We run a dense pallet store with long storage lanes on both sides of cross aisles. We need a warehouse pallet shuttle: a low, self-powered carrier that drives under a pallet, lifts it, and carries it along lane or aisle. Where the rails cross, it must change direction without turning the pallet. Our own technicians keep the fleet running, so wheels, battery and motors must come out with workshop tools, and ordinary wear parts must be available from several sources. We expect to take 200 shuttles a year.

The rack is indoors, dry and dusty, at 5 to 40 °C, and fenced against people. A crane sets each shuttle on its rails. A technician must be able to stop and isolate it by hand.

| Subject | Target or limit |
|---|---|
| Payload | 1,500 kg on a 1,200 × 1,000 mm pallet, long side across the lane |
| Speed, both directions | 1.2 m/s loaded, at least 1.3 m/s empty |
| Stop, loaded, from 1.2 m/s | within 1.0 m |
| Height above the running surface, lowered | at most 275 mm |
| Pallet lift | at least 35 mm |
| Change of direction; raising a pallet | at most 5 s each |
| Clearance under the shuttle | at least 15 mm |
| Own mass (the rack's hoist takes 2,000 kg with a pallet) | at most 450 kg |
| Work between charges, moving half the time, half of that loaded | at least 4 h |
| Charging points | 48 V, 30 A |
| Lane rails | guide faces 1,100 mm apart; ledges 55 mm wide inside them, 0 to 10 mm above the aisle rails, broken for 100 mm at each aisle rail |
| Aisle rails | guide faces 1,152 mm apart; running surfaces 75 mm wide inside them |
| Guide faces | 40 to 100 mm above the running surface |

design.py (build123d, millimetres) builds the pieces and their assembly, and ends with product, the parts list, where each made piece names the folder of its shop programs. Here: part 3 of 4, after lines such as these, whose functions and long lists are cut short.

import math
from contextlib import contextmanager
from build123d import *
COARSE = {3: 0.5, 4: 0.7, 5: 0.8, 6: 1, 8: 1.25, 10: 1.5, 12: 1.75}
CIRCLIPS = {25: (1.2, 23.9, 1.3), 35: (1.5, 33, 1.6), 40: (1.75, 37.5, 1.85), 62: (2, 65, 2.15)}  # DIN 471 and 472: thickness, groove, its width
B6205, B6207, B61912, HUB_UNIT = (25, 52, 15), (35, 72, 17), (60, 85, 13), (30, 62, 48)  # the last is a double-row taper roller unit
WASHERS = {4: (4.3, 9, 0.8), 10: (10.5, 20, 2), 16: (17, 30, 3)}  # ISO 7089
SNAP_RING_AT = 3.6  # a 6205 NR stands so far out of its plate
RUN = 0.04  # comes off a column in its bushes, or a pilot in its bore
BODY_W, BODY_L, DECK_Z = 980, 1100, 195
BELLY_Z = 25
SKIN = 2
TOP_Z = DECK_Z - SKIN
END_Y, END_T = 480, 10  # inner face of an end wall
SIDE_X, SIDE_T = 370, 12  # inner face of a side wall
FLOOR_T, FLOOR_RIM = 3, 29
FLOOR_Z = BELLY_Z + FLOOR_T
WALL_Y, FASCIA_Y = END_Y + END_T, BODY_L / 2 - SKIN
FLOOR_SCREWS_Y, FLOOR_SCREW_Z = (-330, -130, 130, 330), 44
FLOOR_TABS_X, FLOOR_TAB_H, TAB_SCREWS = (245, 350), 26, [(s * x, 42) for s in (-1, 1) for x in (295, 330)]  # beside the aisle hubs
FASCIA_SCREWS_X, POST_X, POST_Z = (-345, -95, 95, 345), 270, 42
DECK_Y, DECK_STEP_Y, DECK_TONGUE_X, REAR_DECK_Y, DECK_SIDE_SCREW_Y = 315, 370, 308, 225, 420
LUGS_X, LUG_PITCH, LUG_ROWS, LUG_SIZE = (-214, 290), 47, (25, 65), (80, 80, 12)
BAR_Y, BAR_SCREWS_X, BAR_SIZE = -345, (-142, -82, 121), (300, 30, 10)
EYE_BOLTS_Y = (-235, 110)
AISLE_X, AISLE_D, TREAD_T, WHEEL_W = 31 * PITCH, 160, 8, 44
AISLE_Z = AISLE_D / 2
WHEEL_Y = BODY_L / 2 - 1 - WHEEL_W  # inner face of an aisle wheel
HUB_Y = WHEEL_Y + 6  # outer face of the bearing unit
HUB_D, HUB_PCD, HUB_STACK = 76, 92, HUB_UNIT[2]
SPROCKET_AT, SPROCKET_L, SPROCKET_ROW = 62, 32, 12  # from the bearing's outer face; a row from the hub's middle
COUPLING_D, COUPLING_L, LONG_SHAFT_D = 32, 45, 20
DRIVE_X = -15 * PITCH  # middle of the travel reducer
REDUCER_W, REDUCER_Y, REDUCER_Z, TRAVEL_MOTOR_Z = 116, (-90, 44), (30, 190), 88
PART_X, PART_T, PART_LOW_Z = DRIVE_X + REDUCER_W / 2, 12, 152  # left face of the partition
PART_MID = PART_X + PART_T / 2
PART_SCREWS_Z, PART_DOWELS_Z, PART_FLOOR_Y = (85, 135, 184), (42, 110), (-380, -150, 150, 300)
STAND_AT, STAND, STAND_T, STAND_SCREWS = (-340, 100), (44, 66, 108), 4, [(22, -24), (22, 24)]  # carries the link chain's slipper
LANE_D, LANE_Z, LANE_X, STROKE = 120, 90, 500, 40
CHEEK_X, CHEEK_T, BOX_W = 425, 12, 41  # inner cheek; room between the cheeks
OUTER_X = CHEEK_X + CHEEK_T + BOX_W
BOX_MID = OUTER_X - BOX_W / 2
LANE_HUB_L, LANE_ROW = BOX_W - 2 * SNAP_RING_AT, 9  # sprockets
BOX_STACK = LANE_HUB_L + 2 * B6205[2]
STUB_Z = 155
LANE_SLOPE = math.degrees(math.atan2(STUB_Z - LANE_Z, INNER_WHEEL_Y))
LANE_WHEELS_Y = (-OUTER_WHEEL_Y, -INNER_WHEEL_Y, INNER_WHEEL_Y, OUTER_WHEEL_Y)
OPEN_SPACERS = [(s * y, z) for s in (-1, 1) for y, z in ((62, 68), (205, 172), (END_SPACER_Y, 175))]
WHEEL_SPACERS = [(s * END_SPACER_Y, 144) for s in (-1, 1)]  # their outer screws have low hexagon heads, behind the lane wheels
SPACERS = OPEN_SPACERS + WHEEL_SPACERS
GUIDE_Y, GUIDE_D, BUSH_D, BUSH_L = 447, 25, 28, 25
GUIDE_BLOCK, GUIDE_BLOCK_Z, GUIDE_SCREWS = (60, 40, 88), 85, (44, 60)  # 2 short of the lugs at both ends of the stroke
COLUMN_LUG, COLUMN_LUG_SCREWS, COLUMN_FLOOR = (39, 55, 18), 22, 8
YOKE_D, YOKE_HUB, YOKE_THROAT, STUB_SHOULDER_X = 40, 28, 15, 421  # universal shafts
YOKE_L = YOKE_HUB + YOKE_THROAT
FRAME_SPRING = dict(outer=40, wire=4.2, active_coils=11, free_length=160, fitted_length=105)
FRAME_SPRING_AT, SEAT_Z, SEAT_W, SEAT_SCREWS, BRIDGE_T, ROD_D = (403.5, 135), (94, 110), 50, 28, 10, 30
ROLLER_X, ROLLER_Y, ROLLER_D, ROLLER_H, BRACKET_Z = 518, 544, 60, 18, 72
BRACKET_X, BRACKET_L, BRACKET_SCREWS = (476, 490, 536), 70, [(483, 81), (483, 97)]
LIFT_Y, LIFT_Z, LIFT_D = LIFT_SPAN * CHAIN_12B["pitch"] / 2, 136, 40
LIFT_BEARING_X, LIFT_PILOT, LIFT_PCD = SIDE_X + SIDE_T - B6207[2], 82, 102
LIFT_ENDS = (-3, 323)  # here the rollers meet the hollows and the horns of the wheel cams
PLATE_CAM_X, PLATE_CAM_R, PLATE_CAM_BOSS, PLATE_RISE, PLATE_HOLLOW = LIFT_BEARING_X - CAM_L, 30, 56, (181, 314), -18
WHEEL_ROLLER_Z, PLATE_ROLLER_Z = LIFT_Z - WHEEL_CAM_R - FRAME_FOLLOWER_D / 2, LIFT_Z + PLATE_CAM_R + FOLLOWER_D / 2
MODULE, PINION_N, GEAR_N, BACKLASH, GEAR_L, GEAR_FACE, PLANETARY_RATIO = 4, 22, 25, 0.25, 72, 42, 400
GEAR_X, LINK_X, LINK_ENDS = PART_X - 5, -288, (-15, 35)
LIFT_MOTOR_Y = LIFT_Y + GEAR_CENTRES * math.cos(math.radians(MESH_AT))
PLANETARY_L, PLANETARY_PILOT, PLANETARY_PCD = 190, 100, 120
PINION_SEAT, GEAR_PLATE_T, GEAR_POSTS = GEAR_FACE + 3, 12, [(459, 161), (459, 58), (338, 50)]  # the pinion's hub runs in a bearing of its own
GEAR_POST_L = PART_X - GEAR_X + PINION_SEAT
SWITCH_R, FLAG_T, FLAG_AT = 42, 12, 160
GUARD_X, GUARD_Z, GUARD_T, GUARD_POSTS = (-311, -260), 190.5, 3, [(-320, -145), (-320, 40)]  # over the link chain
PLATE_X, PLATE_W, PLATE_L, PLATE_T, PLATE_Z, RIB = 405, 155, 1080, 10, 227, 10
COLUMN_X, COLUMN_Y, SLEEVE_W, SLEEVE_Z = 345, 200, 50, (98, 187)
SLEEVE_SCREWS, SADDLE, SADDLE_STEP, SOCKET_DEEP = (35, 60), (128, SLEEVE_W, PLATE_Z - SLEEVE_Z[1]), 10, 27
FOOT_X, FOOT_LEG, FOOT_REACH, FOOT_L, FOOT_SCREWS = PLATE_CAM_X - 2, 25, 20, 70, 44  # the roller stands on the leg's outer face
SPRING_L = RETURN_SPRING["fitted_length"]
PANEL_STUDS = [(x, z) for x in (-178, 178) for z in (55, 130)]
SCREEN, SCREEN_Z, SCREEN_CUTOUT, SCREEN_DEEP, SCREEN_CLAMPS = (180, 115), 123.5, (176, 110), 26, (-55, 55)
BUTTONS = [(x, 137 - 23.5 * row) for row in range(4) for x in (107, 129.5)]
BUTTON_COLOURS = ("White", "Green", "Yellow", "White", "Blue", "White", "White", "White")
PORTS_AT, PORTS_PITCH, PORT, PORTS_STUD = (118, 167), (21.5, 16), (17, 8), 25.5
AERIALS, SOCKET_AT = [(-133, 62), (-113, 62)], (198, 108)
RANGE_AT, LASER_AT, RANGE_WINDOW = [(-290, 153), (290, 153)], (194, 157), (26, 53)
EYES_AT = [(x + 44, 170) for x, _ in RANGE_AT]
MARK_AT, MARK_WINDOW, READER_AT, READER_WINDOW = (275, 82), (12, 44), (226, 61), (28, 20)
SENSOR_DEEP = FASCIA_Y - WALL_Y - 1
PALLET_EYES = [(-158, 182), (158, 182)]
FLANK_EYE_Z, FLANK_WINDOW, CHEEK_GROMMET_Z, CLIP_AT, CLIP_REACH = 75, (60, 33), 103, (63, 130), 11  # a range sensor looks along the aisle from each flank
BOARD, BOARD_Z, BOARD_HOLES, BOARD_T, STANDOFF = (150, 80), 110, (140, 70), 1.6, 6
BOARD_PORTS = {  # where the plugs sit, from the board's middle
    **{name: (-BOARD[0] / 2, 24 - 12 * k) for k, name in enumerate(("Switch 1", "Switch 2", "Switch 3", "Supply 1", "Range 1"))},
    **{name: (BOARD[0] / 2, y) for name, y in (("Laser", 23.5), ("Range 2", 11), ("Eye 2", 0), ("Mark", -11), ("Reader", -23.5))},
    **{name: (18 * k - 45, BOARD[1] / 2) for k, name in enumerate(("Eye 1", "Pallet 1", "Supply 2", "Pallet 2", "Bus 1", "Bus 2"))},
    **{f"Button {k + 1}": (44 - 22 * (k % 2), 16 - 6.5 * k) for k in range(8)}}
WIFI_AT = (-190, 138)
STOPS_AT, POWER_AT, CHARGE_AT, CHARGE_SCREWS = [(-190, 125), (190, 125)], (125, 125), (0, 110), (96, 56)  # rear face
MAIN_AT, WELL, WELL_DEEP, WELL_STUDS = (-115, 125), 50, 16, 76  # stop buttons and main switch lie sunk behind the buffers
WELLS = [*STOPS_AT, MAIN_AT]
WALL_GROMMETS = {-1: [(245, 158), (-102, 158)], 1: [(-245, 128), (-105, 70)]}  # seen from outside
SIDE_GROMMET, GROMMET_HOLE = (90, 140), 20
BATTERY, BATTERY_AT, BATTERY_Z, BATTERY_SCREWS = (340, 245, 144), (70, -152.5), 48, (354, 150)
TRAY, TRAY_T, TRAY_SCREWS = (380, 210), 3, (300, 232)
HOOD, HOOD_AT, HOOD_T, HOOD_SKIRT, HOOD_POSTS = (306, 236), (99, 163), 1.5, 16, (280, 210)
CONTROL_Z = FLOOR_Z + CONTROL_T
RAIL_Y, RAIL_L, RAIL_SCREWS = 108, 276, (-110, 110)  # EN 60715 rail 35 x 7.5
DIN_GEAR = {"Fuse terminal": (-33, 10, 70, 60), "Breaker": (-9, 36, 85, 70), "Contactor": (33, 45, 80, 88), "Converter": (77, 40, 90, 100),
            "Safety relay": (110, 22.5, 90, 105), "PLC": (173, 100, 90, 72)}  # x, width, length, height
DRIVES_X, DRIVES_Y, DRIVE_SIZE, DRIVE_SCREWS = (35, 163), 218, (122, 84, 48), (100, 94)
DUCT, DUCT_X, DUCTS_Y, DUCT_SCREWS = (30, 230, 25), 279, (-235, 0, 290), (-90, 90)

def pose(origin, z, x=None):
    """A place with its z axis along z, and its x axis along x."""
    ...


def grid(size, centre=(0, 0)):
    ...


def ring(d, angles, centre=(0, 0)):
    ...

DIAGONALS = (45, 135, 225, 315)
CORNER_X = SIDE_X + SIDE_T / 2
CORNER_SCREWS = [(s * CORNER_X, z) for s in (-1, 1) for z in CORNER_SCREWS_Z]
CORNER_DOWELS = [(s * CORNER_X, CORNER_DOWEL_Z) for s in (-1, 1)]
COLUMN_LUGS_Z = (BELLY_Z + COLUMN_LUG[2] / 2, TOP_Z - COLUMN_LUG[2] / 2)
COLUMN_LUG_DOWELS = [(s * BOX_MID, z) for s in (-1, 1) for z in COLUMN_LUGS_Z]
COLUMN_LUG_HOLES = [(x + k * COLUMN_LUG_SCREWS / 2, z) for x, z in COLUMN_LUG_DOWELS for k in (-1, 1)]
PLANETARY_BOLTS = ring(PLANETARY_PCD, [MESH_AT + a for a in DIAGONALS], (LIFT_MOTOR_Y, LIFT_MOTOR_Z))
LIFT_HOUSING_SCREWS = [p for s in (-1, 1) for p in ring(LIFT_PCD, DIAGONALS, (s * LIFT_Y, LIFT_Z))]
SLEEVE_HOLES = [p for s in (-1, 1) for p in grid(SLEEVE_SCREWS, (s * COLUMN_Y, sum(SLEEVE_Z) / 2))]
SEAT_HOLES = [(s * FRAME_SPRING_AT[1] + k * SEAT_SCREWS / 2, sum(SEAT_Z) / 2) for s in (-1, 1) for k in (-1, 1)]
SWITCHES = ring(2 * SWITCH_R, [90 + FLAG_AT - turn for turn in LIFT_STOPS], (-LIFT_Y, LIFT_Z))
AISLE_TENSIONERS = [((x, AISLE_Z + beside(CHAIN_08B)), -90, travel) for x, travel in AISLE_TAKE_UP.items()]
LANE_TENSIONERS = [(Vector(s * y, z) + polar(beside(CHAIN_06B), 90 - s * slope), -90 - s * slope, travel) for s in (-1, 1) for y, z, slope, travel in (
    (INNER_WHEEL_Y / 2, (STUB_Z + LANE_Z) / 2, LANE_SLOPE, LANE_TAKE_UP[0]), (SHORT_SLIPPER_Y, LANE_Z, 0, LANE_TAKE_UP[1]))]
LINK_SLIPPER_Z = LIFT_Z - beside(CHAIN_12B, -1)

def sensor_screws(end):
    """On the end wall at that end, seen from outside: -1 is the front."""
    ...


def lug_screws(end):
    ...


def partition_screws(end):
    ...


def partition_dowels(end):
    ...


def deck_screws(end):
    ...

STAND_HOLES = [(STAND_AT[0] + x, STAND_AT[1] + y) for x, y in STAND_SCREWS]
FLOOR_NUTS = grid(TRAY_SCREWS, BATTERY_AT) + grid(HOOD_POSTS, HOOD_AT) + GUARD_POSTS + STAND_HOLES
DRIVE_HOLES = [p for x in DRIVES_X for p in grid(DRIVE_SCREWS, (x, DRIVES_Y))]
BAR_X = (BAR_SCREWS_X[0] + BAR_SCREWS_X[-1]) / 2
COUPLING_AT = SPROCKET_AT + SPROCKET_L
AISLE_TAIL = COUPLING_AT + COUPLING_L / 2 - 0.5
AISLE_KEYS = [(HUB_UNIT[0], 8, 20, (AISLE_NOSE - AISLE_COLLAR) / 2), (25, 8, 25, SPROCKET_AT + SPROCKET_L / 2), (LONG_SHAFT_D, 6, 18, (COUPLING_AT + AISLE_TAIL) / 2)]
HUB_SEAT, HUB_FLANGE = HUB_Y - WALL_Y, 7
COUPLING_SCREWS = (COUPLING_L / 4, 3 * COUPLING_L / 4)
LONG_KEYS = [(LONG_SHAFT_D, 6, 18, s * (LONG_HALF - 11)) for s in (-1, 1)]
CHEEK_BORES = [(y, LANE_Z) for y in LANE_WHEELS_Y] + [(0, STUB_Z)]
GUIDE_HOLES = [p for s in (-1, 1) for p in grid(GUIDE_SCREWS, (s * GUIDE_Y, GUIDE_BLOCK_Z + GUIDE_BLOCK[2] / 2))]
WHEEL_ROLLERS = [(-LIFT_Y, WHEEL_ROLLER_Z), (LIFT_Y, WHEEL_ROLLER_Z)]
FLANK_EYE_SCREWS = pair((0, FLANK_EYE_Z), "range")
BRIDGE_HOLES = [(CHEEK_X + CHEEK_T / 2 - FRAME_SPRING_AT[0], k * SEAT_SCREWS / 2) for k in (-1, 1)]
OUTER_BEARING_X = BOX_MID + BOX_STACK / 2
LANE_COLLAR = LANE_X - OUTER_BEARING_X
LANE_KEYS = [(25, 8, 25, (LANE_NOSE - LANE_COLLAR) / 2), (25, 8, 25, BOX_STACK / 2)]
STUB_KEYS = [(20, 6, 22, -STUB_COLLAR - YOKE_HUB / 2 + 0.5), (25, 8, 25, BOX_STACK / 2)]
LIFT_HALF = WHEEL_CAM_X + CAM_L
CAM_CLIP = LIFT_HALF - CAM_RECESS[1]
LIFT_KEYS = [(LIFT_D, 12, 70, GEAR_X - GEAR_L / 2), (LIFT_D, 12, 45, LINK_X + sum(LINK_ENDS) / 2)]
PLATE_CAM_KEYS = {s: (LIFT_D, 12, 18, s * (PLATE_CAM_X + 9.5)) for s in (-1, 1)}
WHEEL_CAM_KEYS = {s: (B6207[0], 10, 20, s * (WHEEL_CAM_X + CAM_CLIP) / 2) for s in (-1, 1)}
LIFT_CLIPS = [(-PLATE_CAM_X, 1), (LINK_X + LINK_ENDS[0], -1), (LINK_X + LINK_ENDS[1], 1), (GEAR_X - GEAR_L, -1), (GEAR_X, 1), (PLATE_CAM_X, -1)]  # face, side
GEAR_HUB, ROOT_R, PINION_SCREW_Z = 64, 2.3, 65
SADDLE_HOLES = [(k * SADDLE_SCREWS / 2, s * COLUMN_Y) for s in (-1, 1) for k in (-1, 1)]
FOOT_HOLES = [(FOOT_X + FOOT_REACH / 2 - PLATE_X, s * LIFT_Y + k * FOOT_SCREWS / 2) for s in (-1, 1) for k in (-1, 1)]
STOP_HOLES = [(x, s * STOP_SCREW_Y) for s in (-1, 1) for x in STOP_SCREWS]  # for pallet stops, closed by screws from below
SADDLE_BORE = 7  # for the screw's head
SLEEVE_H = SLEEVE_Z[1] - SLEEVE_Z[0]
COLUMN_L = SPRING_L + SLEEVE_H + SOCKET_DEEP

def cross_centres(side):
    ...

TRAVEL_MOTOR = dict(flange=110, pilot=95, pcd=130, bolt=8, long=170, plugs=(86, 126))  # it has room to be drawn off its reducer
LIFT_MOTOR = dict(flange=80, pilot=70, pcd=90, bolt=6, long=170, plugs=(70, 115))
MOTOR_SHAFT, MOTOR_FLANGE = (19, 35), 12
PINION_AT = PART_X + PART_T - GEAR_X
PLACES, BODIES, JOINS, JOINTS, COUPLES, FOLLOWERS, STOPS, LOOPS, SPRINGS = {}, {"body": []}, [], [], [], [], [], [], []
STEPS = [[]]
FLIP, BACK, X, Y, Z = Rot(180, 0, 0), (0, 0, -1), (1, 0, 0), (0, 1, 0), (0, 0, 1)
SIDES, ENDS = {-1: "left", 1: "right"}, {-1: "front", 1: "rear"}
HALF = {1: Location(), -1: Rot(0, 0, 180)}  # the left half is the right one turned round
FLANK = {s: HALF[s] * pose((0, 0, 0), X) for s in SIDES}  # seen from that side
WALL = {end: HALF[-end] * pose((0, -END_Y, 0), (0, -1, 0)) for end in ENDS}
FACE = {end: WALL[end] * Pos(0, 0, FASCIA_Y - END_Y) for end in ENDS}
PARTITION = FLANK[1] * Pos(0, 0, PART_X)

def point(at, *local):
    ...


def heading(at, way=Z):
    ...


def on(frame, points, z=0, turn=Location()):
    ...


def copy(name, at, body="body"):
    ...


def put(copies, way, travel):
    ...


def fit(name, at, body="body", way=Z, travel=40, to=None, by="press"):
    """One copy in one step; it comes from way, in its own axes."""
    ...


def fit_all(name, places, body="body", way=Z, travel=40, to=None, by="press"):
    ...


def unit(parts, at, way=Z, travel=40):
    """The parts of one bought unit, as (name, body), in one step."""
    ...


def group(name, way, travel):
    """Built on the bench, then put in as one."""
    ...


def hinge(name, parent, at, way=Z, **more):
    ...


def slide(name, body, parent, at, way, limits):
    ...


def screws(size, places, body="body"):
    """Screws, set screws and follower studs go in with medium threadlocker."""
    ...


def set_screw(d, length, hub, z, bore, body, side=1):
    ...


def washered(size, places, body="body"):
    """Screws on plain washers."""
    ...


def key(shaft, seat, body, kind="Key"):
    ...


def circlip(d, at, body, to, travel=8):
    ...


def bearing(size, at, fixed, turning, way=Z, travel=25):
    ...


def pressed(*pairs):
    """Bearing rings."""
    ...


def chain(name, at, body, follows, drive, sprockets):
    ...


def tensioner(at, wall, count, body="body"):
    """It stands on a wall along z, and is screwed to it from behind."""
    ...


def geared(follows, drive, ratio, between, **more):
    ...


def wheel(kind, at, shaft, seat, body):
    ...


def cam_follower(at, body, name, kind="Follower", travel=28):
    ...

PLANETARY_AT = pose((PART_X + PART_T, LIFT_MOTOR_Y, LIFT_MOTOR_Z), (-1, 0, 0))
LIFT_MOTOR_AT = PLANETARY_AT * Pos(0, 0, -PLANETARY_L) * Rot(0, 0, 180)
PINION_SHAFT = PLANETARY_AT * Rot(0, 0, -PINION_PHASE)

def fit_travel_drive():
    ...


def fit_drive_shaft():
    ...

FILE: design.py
def fit_lift_drive():
    parts = [copy("Planetary reducer", PLANETARY_AT), copy("Planetary input", LIFT_MOTOR_AT, "lift rotor"), copy("Planetary output", PINION_SHAFT, "pinion")]
    put(parts, X, 100)
    screws("Screw M10x25", on(PARTITION, PLANETARY_BOLTS, 0, FLIP))
    unit([("Lift motor", "body"), ("Lift rotor", "lift rotor")], LIFT_MOTOR_AT, BACK, 45)
    screws("Screw M6x25", on(LIFT_MOTOR_AT, ring(LIFT_MOTOR["pcd"], DIAGONALS), -MOTOR_FLANGE, FLIP))
    pinion = PINION_SHAFT * Pos(0, 0, PINION_AT)
    fit("Lift pinion", pinion, "pinion", travel=GEAR_L + 5)
    set_screw(6, 10, pinion, PINION_SCREW_Z, LIFT_D - RUN, "pinion", -1)
    fit_all("Position switch", on(PARTITION, SWITCHES, -2.5), travel=18)
    fit_all("Lock nut M12", on(PARTITION, SWITCHES, 0, FLIP), travel=6)
    fit_all("Lock nut M12", on(PARTITION, SWITCHES, PART_T), travel=30)
    hinge("pinion", "body", PLANETARY_AT, BACK)
    hinge("lift rotor", "body", LIFT_MOTOR_AT, BACK)
    geared("pinion", "lift", GEAR_N / PINION_N, ["Lift pinion-1", "Lift gear-1"])
    geared("lift rotor", "pinion", PLANETARY_RATIO, [parts[1], parts[2]], unit=True)


# ---------------------------------------------------------------- 2. end walls and lift shafts
LIFT_SHAFTS = {"front lift shaft": pose((0, -LIFT_Y, LIFT_Z), X, Z), "lift": pose((0, LIFT_Y, LIFT_Z), X, Z)}
SENSORS = {  # kind, width, height, depth
    "Range sensor": ("range", 30, 57, SENSOR_DEEP), "Laser sensor": ("range", 30, 57, SENSOR_DEEP), "Mark sensor": ("mark", 16, 48, SENSOR_DEEP),
    "Code reader": ("reader", 24, 32, SENSOR_DEEP), "Pallet sensor": ("pallet", 18, 30, 16), "Wi-Fi client": ("wifi", 40, 64, 24)}
LYING = Rot(0, 0, -90)


def sensor(name, wall, at, turn=Location(), lens=None, lens_at=Pos(0, 0, SENSOR_DEEP)):
    place = wall * Pos(*at, END_T) * turn
    parts = [copy(name, place)] + ([copy(lens, place * lens_at)] if lens else [])
    put(parts, heading(wall), 10)


def dowels(end, points):
    fit_all("Dowel 6x20", on(WALL[end], points, END_T - 20), travel=25, to=f"{ENDS[end].title()} wall-1")


def fit_end_wall(end):
    wall = WALL[end]
    with group(f"{ENDS[end]} wall", heading(wall), 30):
        plate = fit(f"{ENDS[end].title()} wall", wall)
        fit_all("Deck lug", [Pos(x, end * END_Y, TOP_Z - LUG_SIZE[2]) * HALF[-end] for x in LUGS_X], way=Y, travel=10)
        screws("Screw M6x20", on(wall, lug_screws(end), END_T))
        fit_all("Wall grommet", on(wall, WALL_GROMMETS[end]), way=BACK, travel=15, to=plate, by="snap")
        fit_all("Fascia post", on(wall, [(-POST_X, POST_Z), (POST_X, POST_Z)], END_T), travel=15)
        for at in RANGE_AT:
            sensor("Range sensor", wall, at, lens="Range lens")
        for at in PALLET_EYES:
            sensor("Pallet sensor", wall, at, LYING, "Pallet lens", pose((-9, 0, 8), (-1, 0, 0)))
        if end < 0:
            sensor("Laser sensor", wall, LASER_AT, LYING, "Laser lens")
            sensor("Mark sensor", wall, MARK_AT, lens="Mark lens")
            sensor("Code reader", wall, READER_AT, LYING, "Reader lens")
            sensor("Wi-Fi client", wall, WIFI_AT, LYING)
            for at in on(wall, [start for start, *_ in AISLE_TENSIONERS], 0, FLIP):
                tensioner(at, END_T, 2)
        screws("Screw M4x16", on(wall, sensor_screws(end), 0, FLIP))
        corners = grid(BOARD_HOLES, (0, BOARD_Z))
        fit_all("Standoff", on(wall, corners, END_T), travel=10)
        fit("IO board", wall * Pos(0, BOARD_Z, END_T + STANDOFF), travel=10)
        screws("Screw M3x6", on(wall, corners, END_T + STANDOFF + BOARD_T))
    dowels(end, partition_dowels(end))
    screws("Screw M8x25", on(wall, partition_screws(end), END_T))


def fit_lift_shaft(body, at):
    """Gear or flag, link sprocket and plate cams are threaded on from the ends."""
    shaft = fit("Lift shaft", at, body, travel=2 * LIFT_HALF)

    def clip(z, way):
        end = 1 if z > 0 else -1
        fit("Circlip 40", at * Pos(0, 0, z - CIRCLIPS[LIFT_D][0] * (way < 0)), body, (0, 0, end), LIFT_HALF - abs(z) + 5, to=shaft, by="snap")

    left_cam, *middle, right_cam = LIFT_CLIPS
    clip(*middle[3])
    key(at, LIFT_KEYS[0], body)
    if body == "lift":
        fit("Lift gear", at * Pos(0, 0, GEAR_X) * FLIP, body, travel=290)
        clip(*middle[2])
    else:
        flag = at * Pos(0, 0, GEAR_X - FLAG_T)
        fit("Flag", flag, body, BACK, 290)
        set_screw(6, 8, flag, FLAG_T / 2, LIFT_D - RUN, body, -1)
    clip(*middle[1])
    key(at, LIFT_KEYS[1], body)
    fit("Link sprocket", at * Pos(0, 0, LINK_X), body, BACK, 175)
    clip(*middle[0])
    for s, stop in zip(SIDES, (left_cam, right_cam)):
        clip(*stop)
        key(at, PLATE_CAM_KEYS[s], body, "Square key")
        fit(f"{SIDES[s].title()} plate cam", at * Pos(0, 0, s * PLATE_CAM_X), body, (0, 0, s), 90)
    hinge(body, "body", at, BACK, **({"range": list(LIFT_ENDS)} if body == "lift" else {}))


def fit_pinion_bearing():
    fit_all("Gear post", on(PARTITION, GEAR_POSTS, 0, FLIP), travel=10)
    washered("Screw M10x25", on(PARTITION, GEAR_POSTS, PART_T))
    plate_at = PARTITION * Pos(0, 0, -GEAR_POST_L - GEAR_PLATE_T)
    with group("gear plate", (-1, 0, 0), 35):
        plate = fit("Gear plate", plate_at)
        outer, inner = bearing(61912, PINION_SHAFT * Pos(0, 0, PINION_AT + PINION_SEAT), "body", "pinion", BACK)
    pressed((outer, plate), (inner, "Lift pinion-1"))
    washered("Screw M10x25", on(plate_at, GEAR_POSTS, 0, FLIP))


# ---------------------------------------------------------------- 3. side walls, floor and wheel cams
def spring_seats(s):
    x, y = FRAME_SPRING_AT
    return on(HALF[s], [(x, -y), (x, y)], SEAT_Z[1])


def fit_side_wall(s):
    wall, plate = FLANK[s] * Pos(0, 0, SIDE_X), f"{SIDES[s]} plate"
    with group(f"{SIDES[s]} side wall", heading(wall), 180):
        side = fit("Side wall", wall)
        fit_all("Lift housing", on(wall, [(-LIFT_Y, LIFT_Z), (LIFT_Y, LIFT_Z)]), way=BACK, travel=20)
        screws("Countersunk screw M6x20", on(wall, LIFT_HOUSING_SCREWS, SIDE_T))
        fit("Side grommet", wall * Pos(*SIDE_GROMMET), way=BACK, travel=18, to=side, by="snap")
        columns = on(HALF[s], [(COLUMN_X, -COLUMN_Y), (COLUMN_X, COLUMN_Y)], SLEEVE_Z[0])
        for at in columns:
            sleeve = fit("Lift sleeve", at, way=(-1, 0, 0), travel=10)
            fit("Column bush", at, way=BACK, travel=30, to=sleeve)
            fit("Column bush", at * Pos(0, 0, SLEEVE_H - BUSH_L), travel=30, to=sleeve)
        screws("Screw M8x25", on(wall, SLEEVE_HOLES, SIDE_T))  # tightened once the plate is on and its columns slide
        fit_all("Spring seat", spring_seats(s), way=X, travel=10)
        screws("Screw M8x25", on(wall, SEAT_HOLES, 0, FLIP))
        fit_all("Spring rod", spring_seats(s), travel=10)
        screws("Countersunk screw M8x30", [at * Pos(0, 0, SEAT_Z[0] - SEAT_Z[1]) * FLIP for at in spring_seats(s)])
        for at in columns:
            seat = at * Pos(0, 0, -SPRING_L)
            spring = fit("Return spring", seat, way=(-1, 0, 0), travel=45)
            SPRINGS.append({"copy": spring, "from": [plate, point(seat)], "to": ["body", point(at)]})
            column = fit("Lift column", seat, plate, BACK, COLUMN_L + 5)
            fit("Saddle", at * Pos(0, 0, SLEEVE_H), plate, travel=SOCKET_DEEP + 5, to=column)
            screws("Screw M6x20", [at * Pos(0, 0, SLEEVE_H + SADDLE[2] - SADDLE_BORE)], plate)
    slide(f"{SIDES[s]} pallet lift", plate, "body", columns[0], Z, [0, STROKE])


def fit_floor():
    for end in ENDS:
        dowels(end, CORNER_DOWELS)
        screws("Screw M8x25", on(WALL[end], CORNER_SCREWS, END_T))
    with group("floor", BACK, 35):
        floor = fit("Floor", Pos(0, 0, BELLY_Z))
        fit_all("Clinch nut M6", on(Location(), FLOOR_NUTS, BELLY_Z, FLIP), travel=5, to=floor)
        for s in SIDES:
            fit_all("Clinch nut M6", on(FLANK[s], [(y, FLOOR_SCREW_Z) for y in FLOOR_SCREWS_Y], SIDE_X - FLOOR_T, FLIP), travel=5, to=floor)
        for end in ENDS:
            fit_all("Clinch nut M6", on(WALL[end], TAB_SCREWS, -FLOOR_T, FLIP), travel=5, to=floor)
        fit_all("Cable duct", on(Location(), [(DUCT_X, y) for y in DUCTS_Y], FLOOR_Z), travel=30)
        screws("Screw M3x6", on(Location(), [(DUCT_X, y + k) for y in DUCTS_Y for k in DUCT_SCREWS], FLOOR_Z + 2))
    for end in ENDS:
        screws("Screw M6x20", on(WALL[end], TAB_SCREWS, END_T))
    screws("Button screw M6x12", on(Location(), [(PART_MID, y) for y in PART_FLOOR_Y], BELLY_Z, FLIP))
    for s in SIDES:
        screws("Screw M6x20", on(FLANK[s], [(y, FLOOR_SCREW_Z) for y in FLOOR_SCREWS_Y], SIDE_X + SIDE_T))


def fit_wheel_cams(number, body, at):
    for s in SIDES:
        outward = at * Rot(90 - 90 * s, 0, 0)
        outer, inner = bearing(6207, outward * Pos(0, 0, LIFT_BEARING_X), "body", body, travel=60)
        pressed((inner, f"Lift shaft-{number}"), (outer, f"Lift housing-{2 + number if s > 0 else 3 - number}"))
        fit("Cam spacer", outward * Pos(0, 0, LIFT_BEARING_X + B6207[2]), body, travel=45)
        key(at, WHEEL_CAM_KEYS[s], body, "Square key")
        fit(f"{SIDES[s].title()} wheel cam", at * Pos(0, 0, s * LIFT_HALF), body, (0, 0, s), 30)
        circlip(35, outward * Pos(0, 0, CAM_CLIP), body, f"Lift shaft-{number}")


def fit_link_chain():
    """The upper run carries the load, lifting and lowering; the slipper bears on the lower one."""
    with group("chain stand", Z, 170):
        fit("Chain stand", Pos(*STAND_AT, FLOOR_Z))
        tensioner(pose((*STAND_AT, LINK_SLIPPER_Z), X), STAND_T, 2)
    screws("Button screw M6x12", on(Location(), STAND_HOLES, FLOOR_Z + STAND_T))
    chain("Link chain", FLANK[1] * Pos(-LIFT_Y, LIFT_Z, LINK_X), "body", "front lift shaft", "lift", ["Link sprocket-1", "Link sprocket-2"])


# ---------------------------------------------------------------- 4. aisle hubs, chains and universal shafts
def aisle_axle(s, end):
    return pose((s * AISLE_X, end * HUB_Y, AISLE_Z), (0, -end, 0), Z)


def fit_aisle_hub(s, end, body):
    at = aisle_axle(s, end)
    with group(f"{SIDES[s]} {ENDS[end]} hub", heading(at, BACK), 125):
        housing = fit("Aisle housing", at)
        outer, inner = unit([("Hub bearing outer", "body"), ("Hub bearing inner", body)], at, travel=60)
        circlip(62, at * Pos(0, 0, HUB_STACK), "body", housing, 10)
        axle = fit("Aisle axle", at, body, BACK, AISLE_TAIL + 5)
        fit("Shaft nut M30", at * Pos(0, 0, HUB_STACK), body, travel=70)
        sprocket = None
        if end < 0:
            key(at, AISLE_KEYS[1], body)
            sprocket = fit("Sprocket", at * Pos(0, 0, SPROCKET_AT + SPROCKET_L / 2) * Rot(90 + 90 * s, 0, 0), body, (0, 0, -s), 60)
        key(at, AISLE_KEYS[2], body)
        fit("Coupling", coupling_at(s, end), body, (0, 0, -end * s), 26)
    screws("Screw M6x16", on(at, ring(HUB_PCD, DIAGONALS), HUB_SEAT - HUB_FLANGE, FLIP))
    pressed((outer, housing), (inner, axle))
    return sprocket


def coupling_at(s, end):
    """Its set screws point outward."""
    return pose((s * AISLE_X, end * (HUB_Y - COUPLING_AT - COUPLING_L / 2) - s * COUPLING_L / 2, AISLE_Z), (0, s, 0), Z)


def fit_aisle_drive(s):
    body, shaft = f"{SIDES[s]} aisle wheels", pose((s * AISLE_X, 0, AISLE_Z), Y, Z)
    sprocket = fit_aisle_hub(s, -1, body)
    with group(f"{SIDES[s]} long shaft", Y, 2 * WALL_Y):
        fit("Long shaft", shaft, body)
        for seat in LONG_KEYS:
            key(shaft, seat, body)
    fit_aisle_hub(s, 1, body)
    for end in ENDS:
        for z in COUPLING_SCREWS:
            set_screw(6, 6, coupling_at(s, end), z, LONG_SHAFT_D, body)
    row = HUB_Y - SPROCKET_AT - SPROCKET_L / 2 - s * SPROCKET_ROW
    chain(f"{SIDES[s].title()} aisle chain", pose((DRIVE_X, -row, AISLE_Z), (0, -s, 0), (s, 0, 0)), "body", body, "aisle travel", [sprocket, "Twin sprocket-1"])
    hinge(body, "body", shaft)

def fit_universal_shaft(s):
    inner, outer = cross_centres(s)
    along, side = (outer - inner).normalized(), SIDES[s]
    across = Vector(0, 1, 0).cross(along)  # the pins of the two middle yokes
    hubs = [pose(inner, (s, 0, 0), (0, s, 0)), pose(outer, (-s, 0, 0), (0, -s, 0))]
    first, second, sleeve, sliding = pose(inner, along, Y), pose(outer, along, Y), pose(inner, -along, across), pose(outer, along, across)
    parts = [("hub yoke", hubs[0], "lane travel"), ("cross", first, f"{side} inner cross"), ("sleeve yoke", sleeve, f"{side} sleeve yoke"),
             ("sliding yoke", sliding, f"{side} sliding yoke"), ("cross", second, f"{side} outer cross"), ("hub yoke", hubs[1], f"{side} drive stub")]
    put([copy(f"{side.title()} {name}", at, body) for name, at, body in parts], (s, 0, 0), 620 if s > 0 else 250)
    set_screw(6, 10, hubs[0], YOKE_HUB / 2 - YOKE_L, 20, "lane travel")
    hinge(f"{side} inner cross", "lane travel", first, X)
    hinge(f"{side} sleeve yoke", f"{side} inner cross", sleeve, X)
    slide(f"{side} telescope", f"{side} sliding yoke", f"{side} sleeve yoke", sliding, Z, [-3, 3])
    hinge(f"{side} outer cross", f"{side} sliding yoke", sliding, X)
    LOOPS.extend({"between": [f"{side} outer cross", f"{side} drive stub"], "at": point(second, x, 0, 0), "axis": Y} for x in (-15, 15))
    return hubs[1]


# ---------------------------------------------------------------- 5. side frames
def lane_axle(s, y):
    return FLANK[s] * Pos(y, LANE_Z, OUTER_BEARING_X) * FLIP


def fit_side_frame(s, yoke):
    frame, stub, flank = f"{SIDES[s]} frame", f"{SIDES[s]} drive stub", FLANK[s]
    bodies = [f"{SIDES[s]} lane wheel {k}" for k in (1, 2, 3, 4)] + [stub]
    outer_at, inner_at = flank * Pos(0, 0, OUTER_X), flank * Pos(0, 0, CHEEK_X)
    stub_at = flank * Pos(0, STUB_Z, BOX_MID - BOX_STACK / 2) * Rot(0, 0, 180)
    guides = on(HALF[s], [(BOX_MID, -GUIDE_Y), (BOX_MID, GUIDE_Y)], GUIDE_BLOCK_Z, Rot(0, 0, -90))
    for end in ENDS:
        for name, z in zip(("Column foot", "Column lug"), COLUMN_LUGS_Z):
            fit(name, Pos(s * BOX_MID, end * GUIDE_Y, z) * HALF[end], way=(0, -1, 0), travel=10)
        dowels(end, [p for p in COLUMN_LUG_DOWELS if p[0] * s * end < 0])
        screws("Screw M8x25", on(WALL[end], [p for p in COLUMN_LUG_HOLES if p[0] * s * end < 0], END_T))
    with group(f"{SIDES[s]} side frame", heading(flank), 110):
        outer_cheek = fit("Outer cheek", outer_at, frame)
        outers = [bearing(6205, at, frame, body, BACK) for at, body in zip(on(outer_at, CHEEK_BORES, -SNAP_RING_AT), bodies)]
        shafts, sprockets = [], []
        for k, y in enumerate(LANE_WHEELS_Y):
            at = lane_axle(s, y)
            shafts.append(fit("Lane axle", at, bodies[k], BACK, BOX_STACK + 10))
            key(at, LANE_KEYS[1], bodies[k])
            turn = FLIP if k == 3 else Location()
            sprockets.append(fit("Lane twin sprocket" if k in (1, 2) else "Lane sprocket", at * Pos(0, 0, BOX_STACK / 2) * turn, bodies[k], heading(turn), 60))
        for at in guides:
            guide = fit("Guide block", at, frame, (0, -1, 0), 10)
            fit("Column bush", at, frame, BACK, 30, to=guide)
            fit("Column bush", at * Pos(0, 0, GUIDE_BLOCK[2] - BUSH_L), frame, travel=30, to=guide)
        fit_all("Cheek spacer", on(outer_at, SPACERS, -BOX_W), frame, BACK, 10)
        washered("Screw M10x25", on(outer_at, OPEN_SPACERS, CHEEK_T), frame)
        washered("Hexagon screw M10x25", on(outer_at, WHEEL_SPACERS, CHEEK_T), frame)
        screws("Screw M8x25", on(outer_at, GUIDE_HOLES, CHEEK_T), frame)  # these and the lugs' screws are tightened once the columns are in
        for start, *_ in LANE_TENSIONERS:
            tensioner(outer_at * Pos(start) * FLIP, CHEEK_T, 1, frame)
        with group(f"{SIDES[s]} inner cheek", heading(flank, BACK), 70):
            inner_cheek = fit("Inner cheek", inner_at, frame)
            inners = [bearing(6205, at, frame, body, BACK) for at, body in zip(on(inner_at, CHEEK_BORES, CHEEK_T + SNAP_RING_AT, FLIP), bodies)]
            shafts.append(fit("Drive stub", stub_at, stub, BACK, BOX_STACK + 10))
            for seat in STUB_KEYS:
                key(stub_at, seat, stub)
            sprockets.append(fit("Lane twin sprocket", stub_at * Pos(0, 0, BOX_STACK / 2), stub, travel=60))
            fit("Side grommet", inner_at * Pos(0, CHEEK_GROMMET_Z), frame, BACK, 18, to=inner_cheek, by="snap")
            eye = inner_at * Pos(0, FLANK_EYE_Z, CHEEK_T) * LYING
            put([copy("Range sensor", eye, frame), copy("Range lens", eye * Pos(0, 0, SENSOR_DEEP), frame)], heading(eye), 10)
            washered("Screw M4x20", on(inner_at, FLANK_EYE_SCREWS, 0, FLIP), frame)
            clip = inner_at * Pos(*CLIP_AT) * FLIP
            fit("Cable clip", clip, frame, travel=10)
            screws("Button screw M5x10", [clip * Pos(0, 0, 1.6)], frame)
            rollers = []
            for number, at in enumerate(on(inner_at, WHEEL_ROLLERS[::s], 0, FLIP), 1):
                rollers.append(cam_follower(at, frame, f"{SIDES[s]} frame roller {number}", "Frame follower", 36))
                for k, name in enumerate(("Washer M16", "Washer M16", "Thin nut M16x1.5")):  # the washers cover the stud's plain shank
                    fit(name, at * Pos(0, 0, -CHEEK_T - k * WASHERS[16][2]) * FLIP, frame, travel=24)
        washered("Screw M10x25", on(inner_at, SPACERS, 0, FLIP), frame)
        for at, body, shaft in zip([*[lane_axle(s, y) for y in LANE_WHEELS_Y], stub_at], bodies, shafts):
            circlip(25, at * Pos(0, 0, BOX_STACK), body, shaft)
            hinge(body, frame, Pos(point(at, 0, 0, BOX_STACK / 2)), X)
        for k, beyond, row in ((1, 0, -LANE_ROW), (2, 3, LANE_ROW)):
            facing = Rot(0, 180 * (k == 1), 0)
            chain("Long lane chain", flank * Pos(0, STUB_Z, BOX_MID + row) * facing * Rot(0, 0, -LANE_SLOPE), frame, bodies[k], stub, [sprockets[k], sprockets[4]])
            chain("Short lane chain", flank * Pos(LANE_WHEELS_Y[k], LANE_Z, BOX_MID - row) * facing, frame, bodies[beyond], bodies[k], [sprockets[beyond], sprockets[k]])
    for shaft, near, far in zip(shafts, outers, inners):
        pressed((near[0], outer_cheek), (far[0], inner_cheek), (near[1], shaft), (far[1], shaft))
    set_screw(6, 10, yoke, YOKE_HUB / 2 - YOKE_L, 20, stub)
    for end in ENDS:
        foot = Pos(s * BOX_MID, end * GUIDE_Y, BELLY_Z)
        fit("Guide column", foot * Pos(0, 0, COLUMN_FLOOR), travel=TOP_Z)
        screws("Countersunk screw M8x20", [foot * FLIP])
    for at in spring_seats(s):
        bridge = at * Pos(0, 0, FRAME_SPRING["fitted_length"])
        SPRINGS.append({"copy": fit("Frame spring", at, travel=120), "from": ["body", point(at)], "to": [frame, point(bridge)]})
        fit("Spring bridge", bridge, frame, travel=15)
        screws("Countersunk screw M8x20", on(bridge, BRIDGE_HOLES, BRIDGE_T), frame)
    slide(f"{SIDES[s]} wheel change", frame, "body", guides[0], Z, [-STROKE, 0])
    FOLLOWERS.append({"joint": f"{SIDES[s]} wheel change", "between": [rollers[1], f"{SIDES[s].title()} wheel cam-2"], "toward": 1})
    STOPS.extend({"joint": "lift", "at": turn, "between": [f"{SIDES[s].title()} wheel cam-2", rollers[1]]} for turn in LIFT_ENDS)


# ---------------------------------------------------------------- 6. wheels and guide rollers
AISLE_TYRES = []


def fit_wheels(s):
    for k, y in enumerate(LANE_WHEELS_Y):
        at = lane_axle(s, y)
        wheel("Lane", at * Pos(0, 0, -LANE_COLLAR) * FLIP, at, LANE_KEYS[0], f"{SIDES[s]} lane wheel {k + 1}")
    for end in ENDS:
        at, body, roller = aisle_axle(s, end), f"{SIDES[s]} aisle wheels", f"{SIDES[s]} {ENDS[end]} guide roller"
        AISLE_TYRES.append([body, wheel("Aisle", at * Pos(0, 0, HUB_Y - WHEEL_Y) * FLIP, at, AISLE_KEYS[0], body)])
        bracket = Pos(0, end * (WALL_Y + BRACKET_L / 2), 0) * HALF[s]
        pivot = Pos(s * ROLLER_X, end * ROLLER_Y, BRACKET_Z)
        with group(f"{roller} bracket", (0, end, 0), 20):
            fit("Roller bracket", bracket)
            unit([("Roller sleeve", "body"), ("Guide roller", roller)], pivot, BACK, 10)
            screws("Hexagon screw M10x45", [pivot * Pos(0, 0, -4 - ROLLER_H) * FLIP])
            fit("Nylon nut M10", pivot * Pos(0, 0, 8), travel=20)
        screws("Screw M8x80", on(WALL[end], [(-end * s * x, z) for x, z in BRACKET_SCREWS], END_T + BRACKET_L))
        hinge(roller, "body", pivot)


# ---------------------------------------------------------------- 7. controls and battery
RAIL_AT = Pos(HOOD_AT[0], RAIL_Y, CONTROL_Z)


def fit_controls():
    fit("Control plate", Pos(*HOOD_AT, FLOOR_Z), travel=180)
    fit_all("Hood post", on(Location(), grid(HOOD_POSTS, HOOD_AT), CONTROL_Z), travel=15)
    rail = fit("DIN rail", RAIL_AT, travel=170)
    screws("Button screw M4x6", on(RAIL_AT, [(x, 0) for x in RAIL_SCREWS], 1))
    for name, (x, *_) in DIN_GEAR.items():
        fit(name, Pos(x, RAIL_Y, CONTROL_Z + 7.5), travel=160, to=rail, by="snap")
    fit_all("Servo drive", on(Location(), [(x, DRIVES_Y) for x in DRIVES_X], CONTROL_Z), travel=170)
    screws("Button screw M4x8", on(Location(), DRIVE_HOLES, CONTROL_Z + 3.5))
    tray = Pos(*BATTERY_AT, BATTERY_Z)
    past_eye = [[0, 0, 95], [15, 0, 0], [0, 0, 75]]
    with group("battery tray", Z, 170):
        shelf = fit("Battery tray", tray)
        fit_all("Clinch nut M6", on(tray, grid(BATTERY_SCREWS), -TRAY_T, FLIP), travel=5, to=shelf)
    STEPS[-1][-1] = {"put": ["@battery tray"], "path": past_eye}
    screws("Button screw M6x10", on(tray, grid(TRAY_SCREWS), FLOOR_Z + TRAY_T - BATTERY_Z))
    STEPS[-1].append({"put": [copy("Battery", tray)], "path": past_eye})
    screws("Screw M6x10", on(tray, grid(BATTERY_SCREWS), 3))


# ---------------------------------------------------------------- 8. fascias, hood, decks and plates
def button(face, at, colour):
    place = face * Pos(*at, SKIN)
    unit([(f"{colour} button", "body"), (f"{colour} button cap", "body")], place, travel=32)
    fit("Lock nut M16", place * Pos(0, 0, -SKIN) * FLIP, travel=30)


def fit_front_controls(face, cover):
    studs = [(PORTS_AT[0] + PORTS_STUD, PORTS_AT[1] + k * PORTS_PITCH[1] / 2) for k in (-1, 1)]
    fit_all("Weld stud", on(face, studs, 0, FLIP), travel=12, to=cover, by="weld")
    with group("yellow panel", heading(face), 12):
        panel = fit("Yellow panel", face * Pos(0, 0, SKIN))
        fit_all("Weld stud", on(face, PANEL_STUDS, SKIN, FLIP), travel=12, to=panel, by="weld")
    fit("Service ports", face * Pos(*PORTS_AT), way=BACK, travel=12)
    seats = on(face, PANEL_STUDS, 0, FLIP) + on(face, studs, -2, FLIP)
    fit_all("Washer M4", seats, travel=22)
    fit_all("Nut M4", [at * Pos(0, 0, 0.8) for at in seats], travel=22)
    screen = face * Pos(0, SCREEN_Z, SKIN)
    put([copy("Screen case", screen), copy("Screen bed", screen * Pos(0, 0, 1)), copy("Screen glass", screen * Pos(0, 0, 1.5))], heading(face), 30)
    fit_all("Screen clamp", on(screen, [(x, 0) for x in SCREEN_CLAMPS]), way=BACK, travel=30)
    screws("Screw M4x10", on(screen, [(x, 0) for x in SCREEN_CLAMPS], -SCREEN_DEEP - 2, FLIP))
    for at, colour in zip(BUTTONS, BUTTON_COLOURS):
        button(face, at, colour)
    fit_all("Aerial", on(face, AERIALS, SKIN), travel=14)
    fit_all("Aerial nut", on(face, AERIALS, 0, FLIP), travel=12)
    fit("Round socket", face * Pos(*SOCKET_AT, 2 * SKIN), travel=22)
    fit("Lock nut M12", face * Pos(*SOCKET_AT) * FLIP, travel=18)


def fit_rear_controls(face, cover):
    studs = on(face, [(x, z + k * WELL_STUDS / 2) for x, z in WELLS for k in (-1, 1)], 0, FLIP)
    fit_all("Weld stud", studs, travel=12, to=cover, by="weld")
    fit_all("Switch bracket", on(face, WELLS), way=BACK, travel=15)
    fit_all("Washer M4", [at * Pos(0, 0, SKIN) for at in studs], travel=22)
    fit_all("Nut M4", [at * Pos(0, 0, SKIN + WASHERS[4][2]) for at in studs], travel=22)
    for at, parts in zip(on(face, WELLS, SKIN - WELL_DEEP), [("Stop button", "Stop head")] * len(STOPS_AT) + [("Main switch", "Main switch barrel")]):
        unit([(name, "body") for name in parts], at, travel=58)
        fit("Lock nut M22", at * Pos(0, 0, -SKIN) * FLIP, travel=42)
    button(face, POWER_AT, "Green")
    pad = face * Pos(*CHARGE_AT, SKIN)
    unit([("Charging block", "body"), ("Charging strips", "body")], pad, travel=35)
    screws("Screw M4x8", on(pad, grid(CHARGE_SCREWS), -SKIN, FLIP))


def fit_fascia(end):
    face = FACE[end]
    with group(f"{ENDS[end]} fascia", heading(face), 85):
        cover = fit(f"{ENDS[end].title()} fascia", face)
        for at in on(face, EYES_AT, SKIN):
            fit("Photo-eye", at, travel=36)
            fit("Lock nut M18", at * Pos(0, 0, -SKIN) * FLIP, travel=32)
        (fit_front_controls if end < 0 else fit_rear_controls)(face, cover)
    screws("Button screw M5x10", on(Location(), [(x, end * (END_Y + END_T / 2)) for x in FASCIA_SCREWS_X], DECK_Z))
    fit_all("Buffer", on(face, [(-POST_X, POST_Z), (POST_X, POST_Z)], SKIN), travel=18)


def fit_covers():
    fit_all("Guard post", on(Location(), GUARD_POSTS, FLOOR_Z), travel=15)
    fit("Chain guard", Pos(0, 0, GUARD_Z), travel=45)
    screws("Button screw M6x12", on(Location(), GUARD_POSTS, GUARD_Z + GUARD_T))
    fit("Control hood", Pos(*HOOD_AT, DECK_Z), travel=160)
    screws("Button screw M6x12", on(Location(), grid(HOOD_POSTS, HOOD_AT), DECK_Z))
    with group("front deck", Z, 45):
        fit("Front deck", Pos(0, 0, TOP_Z))
        fit("Deck bar", Pos(BAR_X, BAR_Y, TOP_Z - BAR_SIZE[2]), way=BACK, travel=10)
        screws("Deck screw M8x12", on(Location(), [(x, BAR_Y) for x in BAR_SCREWS_X], DECK_Z))
    fit("Rear deck", Pos(0, 0, TOP_Z), travel=80)
    screws("Deck screw M8x12", on(Location(), deck_screws(-1) + deck_screws(1), DECK_Z))
    screws("Button screw M5x10", on(Location(), grid((2 * CORNER_X, 2 * DECK_SIDE_SCREW_Y)), DECK_Z))


def fit_lifting_plate(s):
    body, at = f"{SIDES[s]} plate", HALF[s] * Pos(PLATE_X, 0, PLATE_Z)
    with group(f"{SIDES[s]} lifting plate", Z, 90):
        plate = fit("Lifting plate", at, body)
        fit_all("Plate rib", on(at, [(k * (PLATE_W - RIB) / 2, 0) for k in (-1, 1)], -RIB / 2), body, BACK, 15, to=plate, by="weld")
        rollers = []
        for number, foot in enumerate(on(HALF[s], [(FOOT_X, -s * LIFT_Y), (FOOT_X, s * LIFT_Y)], PLATE_ROLLER_Z), 1):
            fit("Lift foot", foot, body, BACK, 15)
            rollers.append(cam_follower(foot * pose((0, 0, 0), X), body, f"{SIDES[s]} plate roller {number}"))
        screws("Countersunk screw M10x25", on(at, FOOT_HOLES, PLATE_T), body)
        screws("Hexagon screw M8x10", on(at, STOP_HOLES, 0, FLIP), body)
    screws("Countersunk screw M10x25", on(at, SADDLE_HOLES, PLATE_T), body)
    FOLLOWERS.append({"joint": f"{SIDES[s]} pallet lift", "between": [rollers[1], f"{SIDES[s].title()} plate cam-2"], "toward": -1})


def build():
    partition = fit("Partition", PARTITION)
    fit_all("Shaft bush", on(PARTITION, [(-LIFT_Y, LIFT_Z), (LIFT_Y, LIFT_Z)]), travel=15, to=partition)
    # The two eyes carry only the partition with the travel drive, 37 kg, into the jig. The vehicle is slung by its four deck lugs.
    fit_all("Eye bolt", on(Location(), [(PART_MID, y) for y in EYE_BOLTS_Y], PART_LOW_Z), travel=18)
    fit_travel_drive()
    fit_lift_drive()
    for body, at in LIFT_SHAFTS.items():
        fit_lift_shaft(body, at)
    fit_pinion_bearing()
    fit_drive_shaft()
    for end in ENDS:
        fit_end_wall(end)
    for s in SIDES:
        fit_side_wall(s)
    fit_floor()
    for number, (body, at) in enumerate(LIFT_SHAFTS.items(), 1):
        fit_wheel_cams(number, body, at)
    for s in SIDES:
        fit_aisle_drive(s)
    yokes = {s: fit_universal_shaft(s) for s in SIDES}
    fit_link_chain()
    for s in SIDES:
        fit_side_frame(s, yokes[s])
        fit_wheels(s)
    fit_controls()
    for end in ENDS:
        fit_fascia(end)
    fit_covers()
    for s in SIDES:
        fit_lifting_plate(s)


# ---------------------------------------------------------------- cables
CABLES = []
RED, GREY_PVC, ORANGE, GREEN = "#b02018 plastic", "#6a6e74 plastic", "#e07010 plastic", "#2c8a3c plastic"
PLUG_DEEP = END_T + STANDOFF + BOARD_T + 3.4  # where a lead leaves a plug at the board's edge


def cable(d, corners, finish="black rubber", bodies=None):
    """Straight runs between corners that are rounded to a little over three diameters."""
    corners, bodies = [Vector(c) for c in corners], bodies or ["body"] * len(corners)
    runs = [(b - a).normalized() for a, b in zip(corners, corners[1:])]
    stations = [(bodies[0], corners[0], runs[0])]
    for body, corner, before, after in zip(bodies[1:], corners[1:], runs, runs[1:]):
        back = 3.1 * d * math.tan(math.radians(before.get_angle(after)) / 2)
        stations += [(body, corner - before * back, before), (body, corner + after * back, after)]
    stations.append((bodies[-1], corners[-1], runs[-1]))
    CABLES.append({"d": d, "finish": finish, "through": [[body, [round(v, 2) for v in at], [round(v, 4) for v in way]] for body, at, way in stations]})


def terminal(name, k, side):
    x, wide, long, high = DIN_GEAR[name]
    return x + 9 * (k - (wide // 10 - 1) / 2), RAIL_Y + side * (long / 2 - 7), CONTROL_Z + 7.5 + high - 20


def drive_plug(k, x, side):
    return DRIVES_X[k] + x, DRIVES_Y + side * 31, CONTROL_Z + DRIVE_SIZE[2] + 10


def rise(at, top):
    return [at, (*at[:2], top)]


def arch(d, a, b, top, finish):
    cable(d, rise(a, top) + rise(b, top)[::-1], finish)


def bay(end, *corners):
    """Between a wall and its fascia, as (x, z) or (x, z, depth) seen from outside."""
    return [point(WALL[end], *(*c, PLUG_DEEP)[:3]) for c in corners]


def port(name):
    x, y = BOARD_PORTS[name]
    return x, BOARD_Z + y


def wire_power():
    face, low = BATTERY_AT[1] + BATTERY[1] / 2 + 8, BATTERY_Z + 30
    for x, k, top, finish in ((-69, 0, 129, RED), (-82, 2, 142, "black rubber")):
        pole = terminal("Breaker", k, -1)
        cable(8, [(x, face, low), (x, pole[1], low), (x, pole[1], top), *rise(pole, top)[::-1]], finish)
    data = terminal("PLC", 2, -1)
    cable(3, [(-58, face, low), (-58, 82, low), (-58, 82, 160), (data[0] - 30, 82, 160), *rise(data, 160)[::-1]], GREY_PVC)
    x, z = WALL_GROMMETS[1][1]
    way = [*bay(1, (x, z, 42), (x, z, -25)), (-x, 410, 50), (-x, 295, 50), (-93, 295, 50), (-93, 60, 50), (-93, 10, low), (-93, face, low)]
    for d, start, shift, finish in ((5.5, (-23, 100, 50), (-3, 3, -2), RED), (5.5, (-23, 100, 50), (3, -3, -2), "black rubber")):
        cable(d, [Vector(c) + shift for c in bay(1, start) + way], finish)
    cable(4, bay(1, (MAIN_AT[0], MAIN_AT[1] - 10, 30), (x, z + 4.5, 30)) + [Vector(c) + (0, 0, 4.5) for c in way[1:]], GREY_PVC)
    arch(5.5, terminal("Breaker", 0, 1), terminal("Contactor", 1, 1), 132, RED)
    arch(5.5, terminal("Breaker", 2, 1), drive_plug(0, -17, -1), 112, "black rubber")
    arch(5.5, terminal("Contactor", 1, -1), drive_plug(0, 5, -1), 150, RED)
    arch(5.5, drive_plug(0, 44, -1), drive_plug(1, -46, -1), 108, RED)
    arch(5.5, drive_plug(0, 33, -1), drive_plug(1, -35, -1), 118, "black rubber")
    arch(3, terminal("Breaker", 0, 1), terminal("Fuse terminal", 0, -1), 120, RED)
    arch(3, terminal("Fuse terminal", 0, 1), terminal("Converter", 0, 1), 140, RED)
    arch(3, terminal("Breaker", 2, 1), terminal("Converter", 1, 1), 160, "black rubber")
    arch(3, terminal("Converter", 1, -1), terminal("Safety relay", 0, -1), 138, GREY_PVC)
    arch(4, terminal("Converter", 0, -1), terminal("PLC", 0, -1), 150, GREY_PVC)
    arch(3, terminal("Safety relay", 1, -1), terminal("Contactor", 0, -1), 158, GREY_PVC)
    arch(4, terminal("Safety relay", 0, 1), drive_plug(0, 30, 1), 140, GREY_PVC)
    arch(4, drive_plug(0, 45, 1), drive_plug(1, -45, 1), 106, GREY_PVC)
    arch(4, terminal("PLC", 2, 1), drive_plug(1, 0, 1), 112, GREY_PVC)
    power, signal = [REDUCER_Y[1] + back for back in TRAVEL_MOTOR["plugs"]]
    cable(14, [(DRIVE_X + 13, power, 161), *rise(drive_plug(0, -35, -1), 161)[::-1]], ORANGE)
    plug = drive_plug(0, -35, 1)
    cable(6, [(DRIVE_X + 13, signal, 158), (-100, signal, 158), (-100, plug[1], 158), *rise(plug, 158)[::-1]], GREEN)
    for d, back, side, finish in zip((11, 6), LIFT_MOTOR["plugs"], (-1, 1), (ORANGE, GREEN)):
        x = PART_X + PART_T + PLANETARY_L + back
        cable(d, [(x, LIFT_MOTOR_Y - 13, 168), *rise(drive_plug(1, x - DRIVES_X[1], side), 168)[::-1]], finish)


def wire_trunks():
    """From the hood along the ducts to both ends, and to the flanks."""
    deep, (x, z) = FLOOR_Z + 9, WALL_GROMMETS[-1][0]
    bus = port("Bus 1")
    front = {6: bay(-1, (x + 3, z, 31), (x - 5, 128, 31), (160, 128, 31), (125, 174, 31), (bus[0], 174), bus),
             4: bay(-1, (x - 4, z, 38), (x - 12, 135, 38), (160, 135, 38), (140, 148, 38), (75, 148, 29), (75, 148, 44))}
    for d, k, top, lane, dx, finish in ((6, 9, 115, -5, 3, GREY_PVC), (4, 8, 124, 5, -4, GREEN)):
        start, lane = terminal("PLC", k, 1), DUCT_X + lane
        cable(d, [*rise(start, top), (lane, start[1], top), (lane, start[1], deep), (lane, -370, deep), (x + dx, -380, z), *front[d]], finish)
    z = WALL_GROMMETS[1][0][1]
    rear = {6: bay(1, (-x - 3, z, 31), (-205, 174, 31), (bus[0], 174, 28), bus), 5: bay(1, (4 - x, z, 38), (STOPS_AT[0][0] - 10, STOPS_AT[0][1], 38))}
    for d, start, top, lane, dx, finish in ((6, terminal("PLC", 7, 1), 133, -5, 3, GREY_PVC), (5, terminal("Safety relay", 1, 1), 151, 5, -4, "#d8b000 plastic")):
        lane = DUCT_X + lane
        cable(d, [*rise(start, top), (lane, 156, top), (lane, 156, deep), (lane, 430, deep), (x + dx, 450, z), *rear[d]], finish)
    (y, z), right, left = SIDE_GROMMET, terminal("PLC", 6, 1), terminal("PLC", 0, 1)
    floor, high, beside_wall = FLOOR_Z + 2.5, 176, SIDE_X + SIDE_T + 16
    inside = {1: [*rise(right, z), (300, right[1], z), (300, y, z)],
              -1: [*rise(left, 160), (100, 205, 160), (-60, 205, 150), (-80, 205, 170), (-256, 205, 170), (-256, 205, floor), (-256, -y, floor),
                   (-350, -y, floor), (-350, -y, z)]}
    clip_x, clip_y, hole_z, in_box = CHEEK_X - 3.5, CLIP_AT[0] - CLIP_REACH, CHEEK_GROMMET_Z, CHEEK_X + CHEEK_T + 15
    for s, side in SIDES.items():  # a slack loop above the long shaft, and a clip on the cheek
        loop = [(beside_wall, y, z), (beside_wall, y, high), (clip_x, clip_y, high + 12), (clip_x, clip_y, hole_z), (CHEEK_X - 13, 0, hole_z),
                (in_box, 0, hole_z), (in_box, 0, FLANK_EYE_Z + 15)]
        corners = inside[s] + [point(HALF[s], *c) for c in loop]
        cable(4, corners, GREY_PVC, ["body"] * (len(corners) - 5) + [f"{side} frame"] * 5)


def wire_bay(end):
    def lead(d, name, *corners, finish=GREY_PVC):
        cable(d, bay(end, port(name), *corners), finish)

    (left, low), (right, _) = RANGE_AT
    lead(4, "Range 1", (left, port("Range 1")[1]), (left, low - 28.5))
    lead(4, "Range 2", (105, port("Range 2")[1]), (130, 139), (right - 15, 139))
    lead(4, "Eye 1", (port("Eye 1")[0], 168), (EYES_AT[0][0], 168), (EYES_AT[0][0], 168, 38))
    lead(4, "Eye 2", (right - 26, port("Eye 2")[1], 26), (right - 26, 186, 26), (right + 22, 186), EYES_AT[1], (*EYES_AT[1], 38))  # lies over the range sensor
    for name, (x, z) in zip(("Pallet 1", "Pallet 2"), PALLET_EYES):
        lead(3, name, (port(name)[0], z), (x - math.copysign(15, x), z))
    for k, at in enumerate(BUTTONS if end < 0 else [POWER_AT], 1):
        cable(2.5, bay(end, (*port(f"Button {k}"), PLUG_DEEP + 3.6), (*port(f"Button {k}"), 33.5), (*at, 33.5), (*at, 42)), GREY_PVC)
    if end > 0:
        (left, z), (right, _) = STOPS_AT
        cable(5, bay(end, *[(x, z + up, 38) for x, up in ((left + 10, 0), (-150, 0), (-120, 22), (140, 22), (162, 0), (right - 10, 0))]), "#d8b000 plastic")
        return
    lead(4, "Laser", (100, port("Laser")[1]), (140, 152), (LASER_AT[0] - 28.5, 152))
    lead(4, "Mark", (MARK_AT[0] - 8, port("Mark")[1]))
    lead(4, "Reader", (READER_AT[0], port("Reader")[1]), (READER_AT[0], READER_AT[1] + 12))
    lead(4, "Supply 1", (-170, port("Supply 1")[1]), (-170, WIFI_AT[1] - 20))
    lead(4, "Supply 2", (port("Supply 2")[0], 168), (port("Supply 2")[0], 168, 44))
    lead(4, "Bus 2", (port("Bus 2")[0], 165), (115, 165, 28), (150, 116, 38), (*SOCKET_AT, 38), (*SOCKET_AT, 54))
    cable(3, bay(end, (*PORTS_AT, 50), (*PORTS_AT, 38), (72, PORTS_AT[1], 33), (72, PORTS_AT[1], 44)))
    cable(4, bay(end, (-75, 148, 44), (-75, 148, 30), (WIFI_AT[0] + 32, 148, 28)), GREEN)
    for (x, z), to, deep in zip(AERIALS, (-185, -200), (46, 40)):
        cable(2.5, bay(end, (x, z, 60), (x, z, deep), (to, z, 29), (to, WIFI_AT[1] - 20, 29)))
    x, z = WALL_GROMMETS[end][1]
    for k, (switch_y, switch_z) in enumerate(SWITCHES, 1):
        lane, name = x + 8 - 4 * k, f"Switch {k}"
        inside = [(lane, -410, z), (-80, -375, (z + switch_z) / 2), (-80, switch_y, switch_z), (PART_X + 37.5, switch_y, switch_z)]
        cable(3, bay(end, port(name), (lane, port(name)[1]), (lane, z)) + inside, GREY_PVC)


def wire():
    wire_power()
    wire_trunks()
    for end in ENDS:
        wire_bay(end)


# ---------------------------------------------------------------- pieces
S355, S235, DC01, C45, ALLOY, FREE = "structural steel S355", "mild steel S235", "steel DC01", "steel C45", "alloy steel 42CrMo4", "free-cutting steel 11SMnPb30"
ALUMINIUM = "aluminium 6061-T6"
GREY, BLUE, ZINC, BLACK, BRIGHT = "#b4b8c0 paint", "#244a86 paint", "zinc steel", "blackened steel", "bright steel"
COLOURS = {"White": "#f4f6f4", "Green": "#12a070", "Yellow": "#d0a020", "Blue": "#1c64b4"}


def male(d, z0, z1, pitch=None):
    return [{"male": True, "d": d, "pitch": pitch or COARSE[d], "from": [0, 0, z0], "to": [0, 0, z1]}]


def female(d, depth, places, pitch=None):
    return [{"male": False, "d": d, "pitch": pitch or COARSE[d], "from": point(at), "to": point(at, 0, 0, -depth)} for at in places]


def bought(name, material, finish, grams, threads=None, **more):
    return {"bought": name, "material": material, "finish": finish, "grams": grams, **({"threads": threads} if threads else {}), **more}


def lock_nut(d, high, grams, pitch=1):
    return bought(f"thin panel nut M{d}x{pitch}", "brass", "nickel", grams, female(d, high, [Pos(0, 0, high)], pitch))
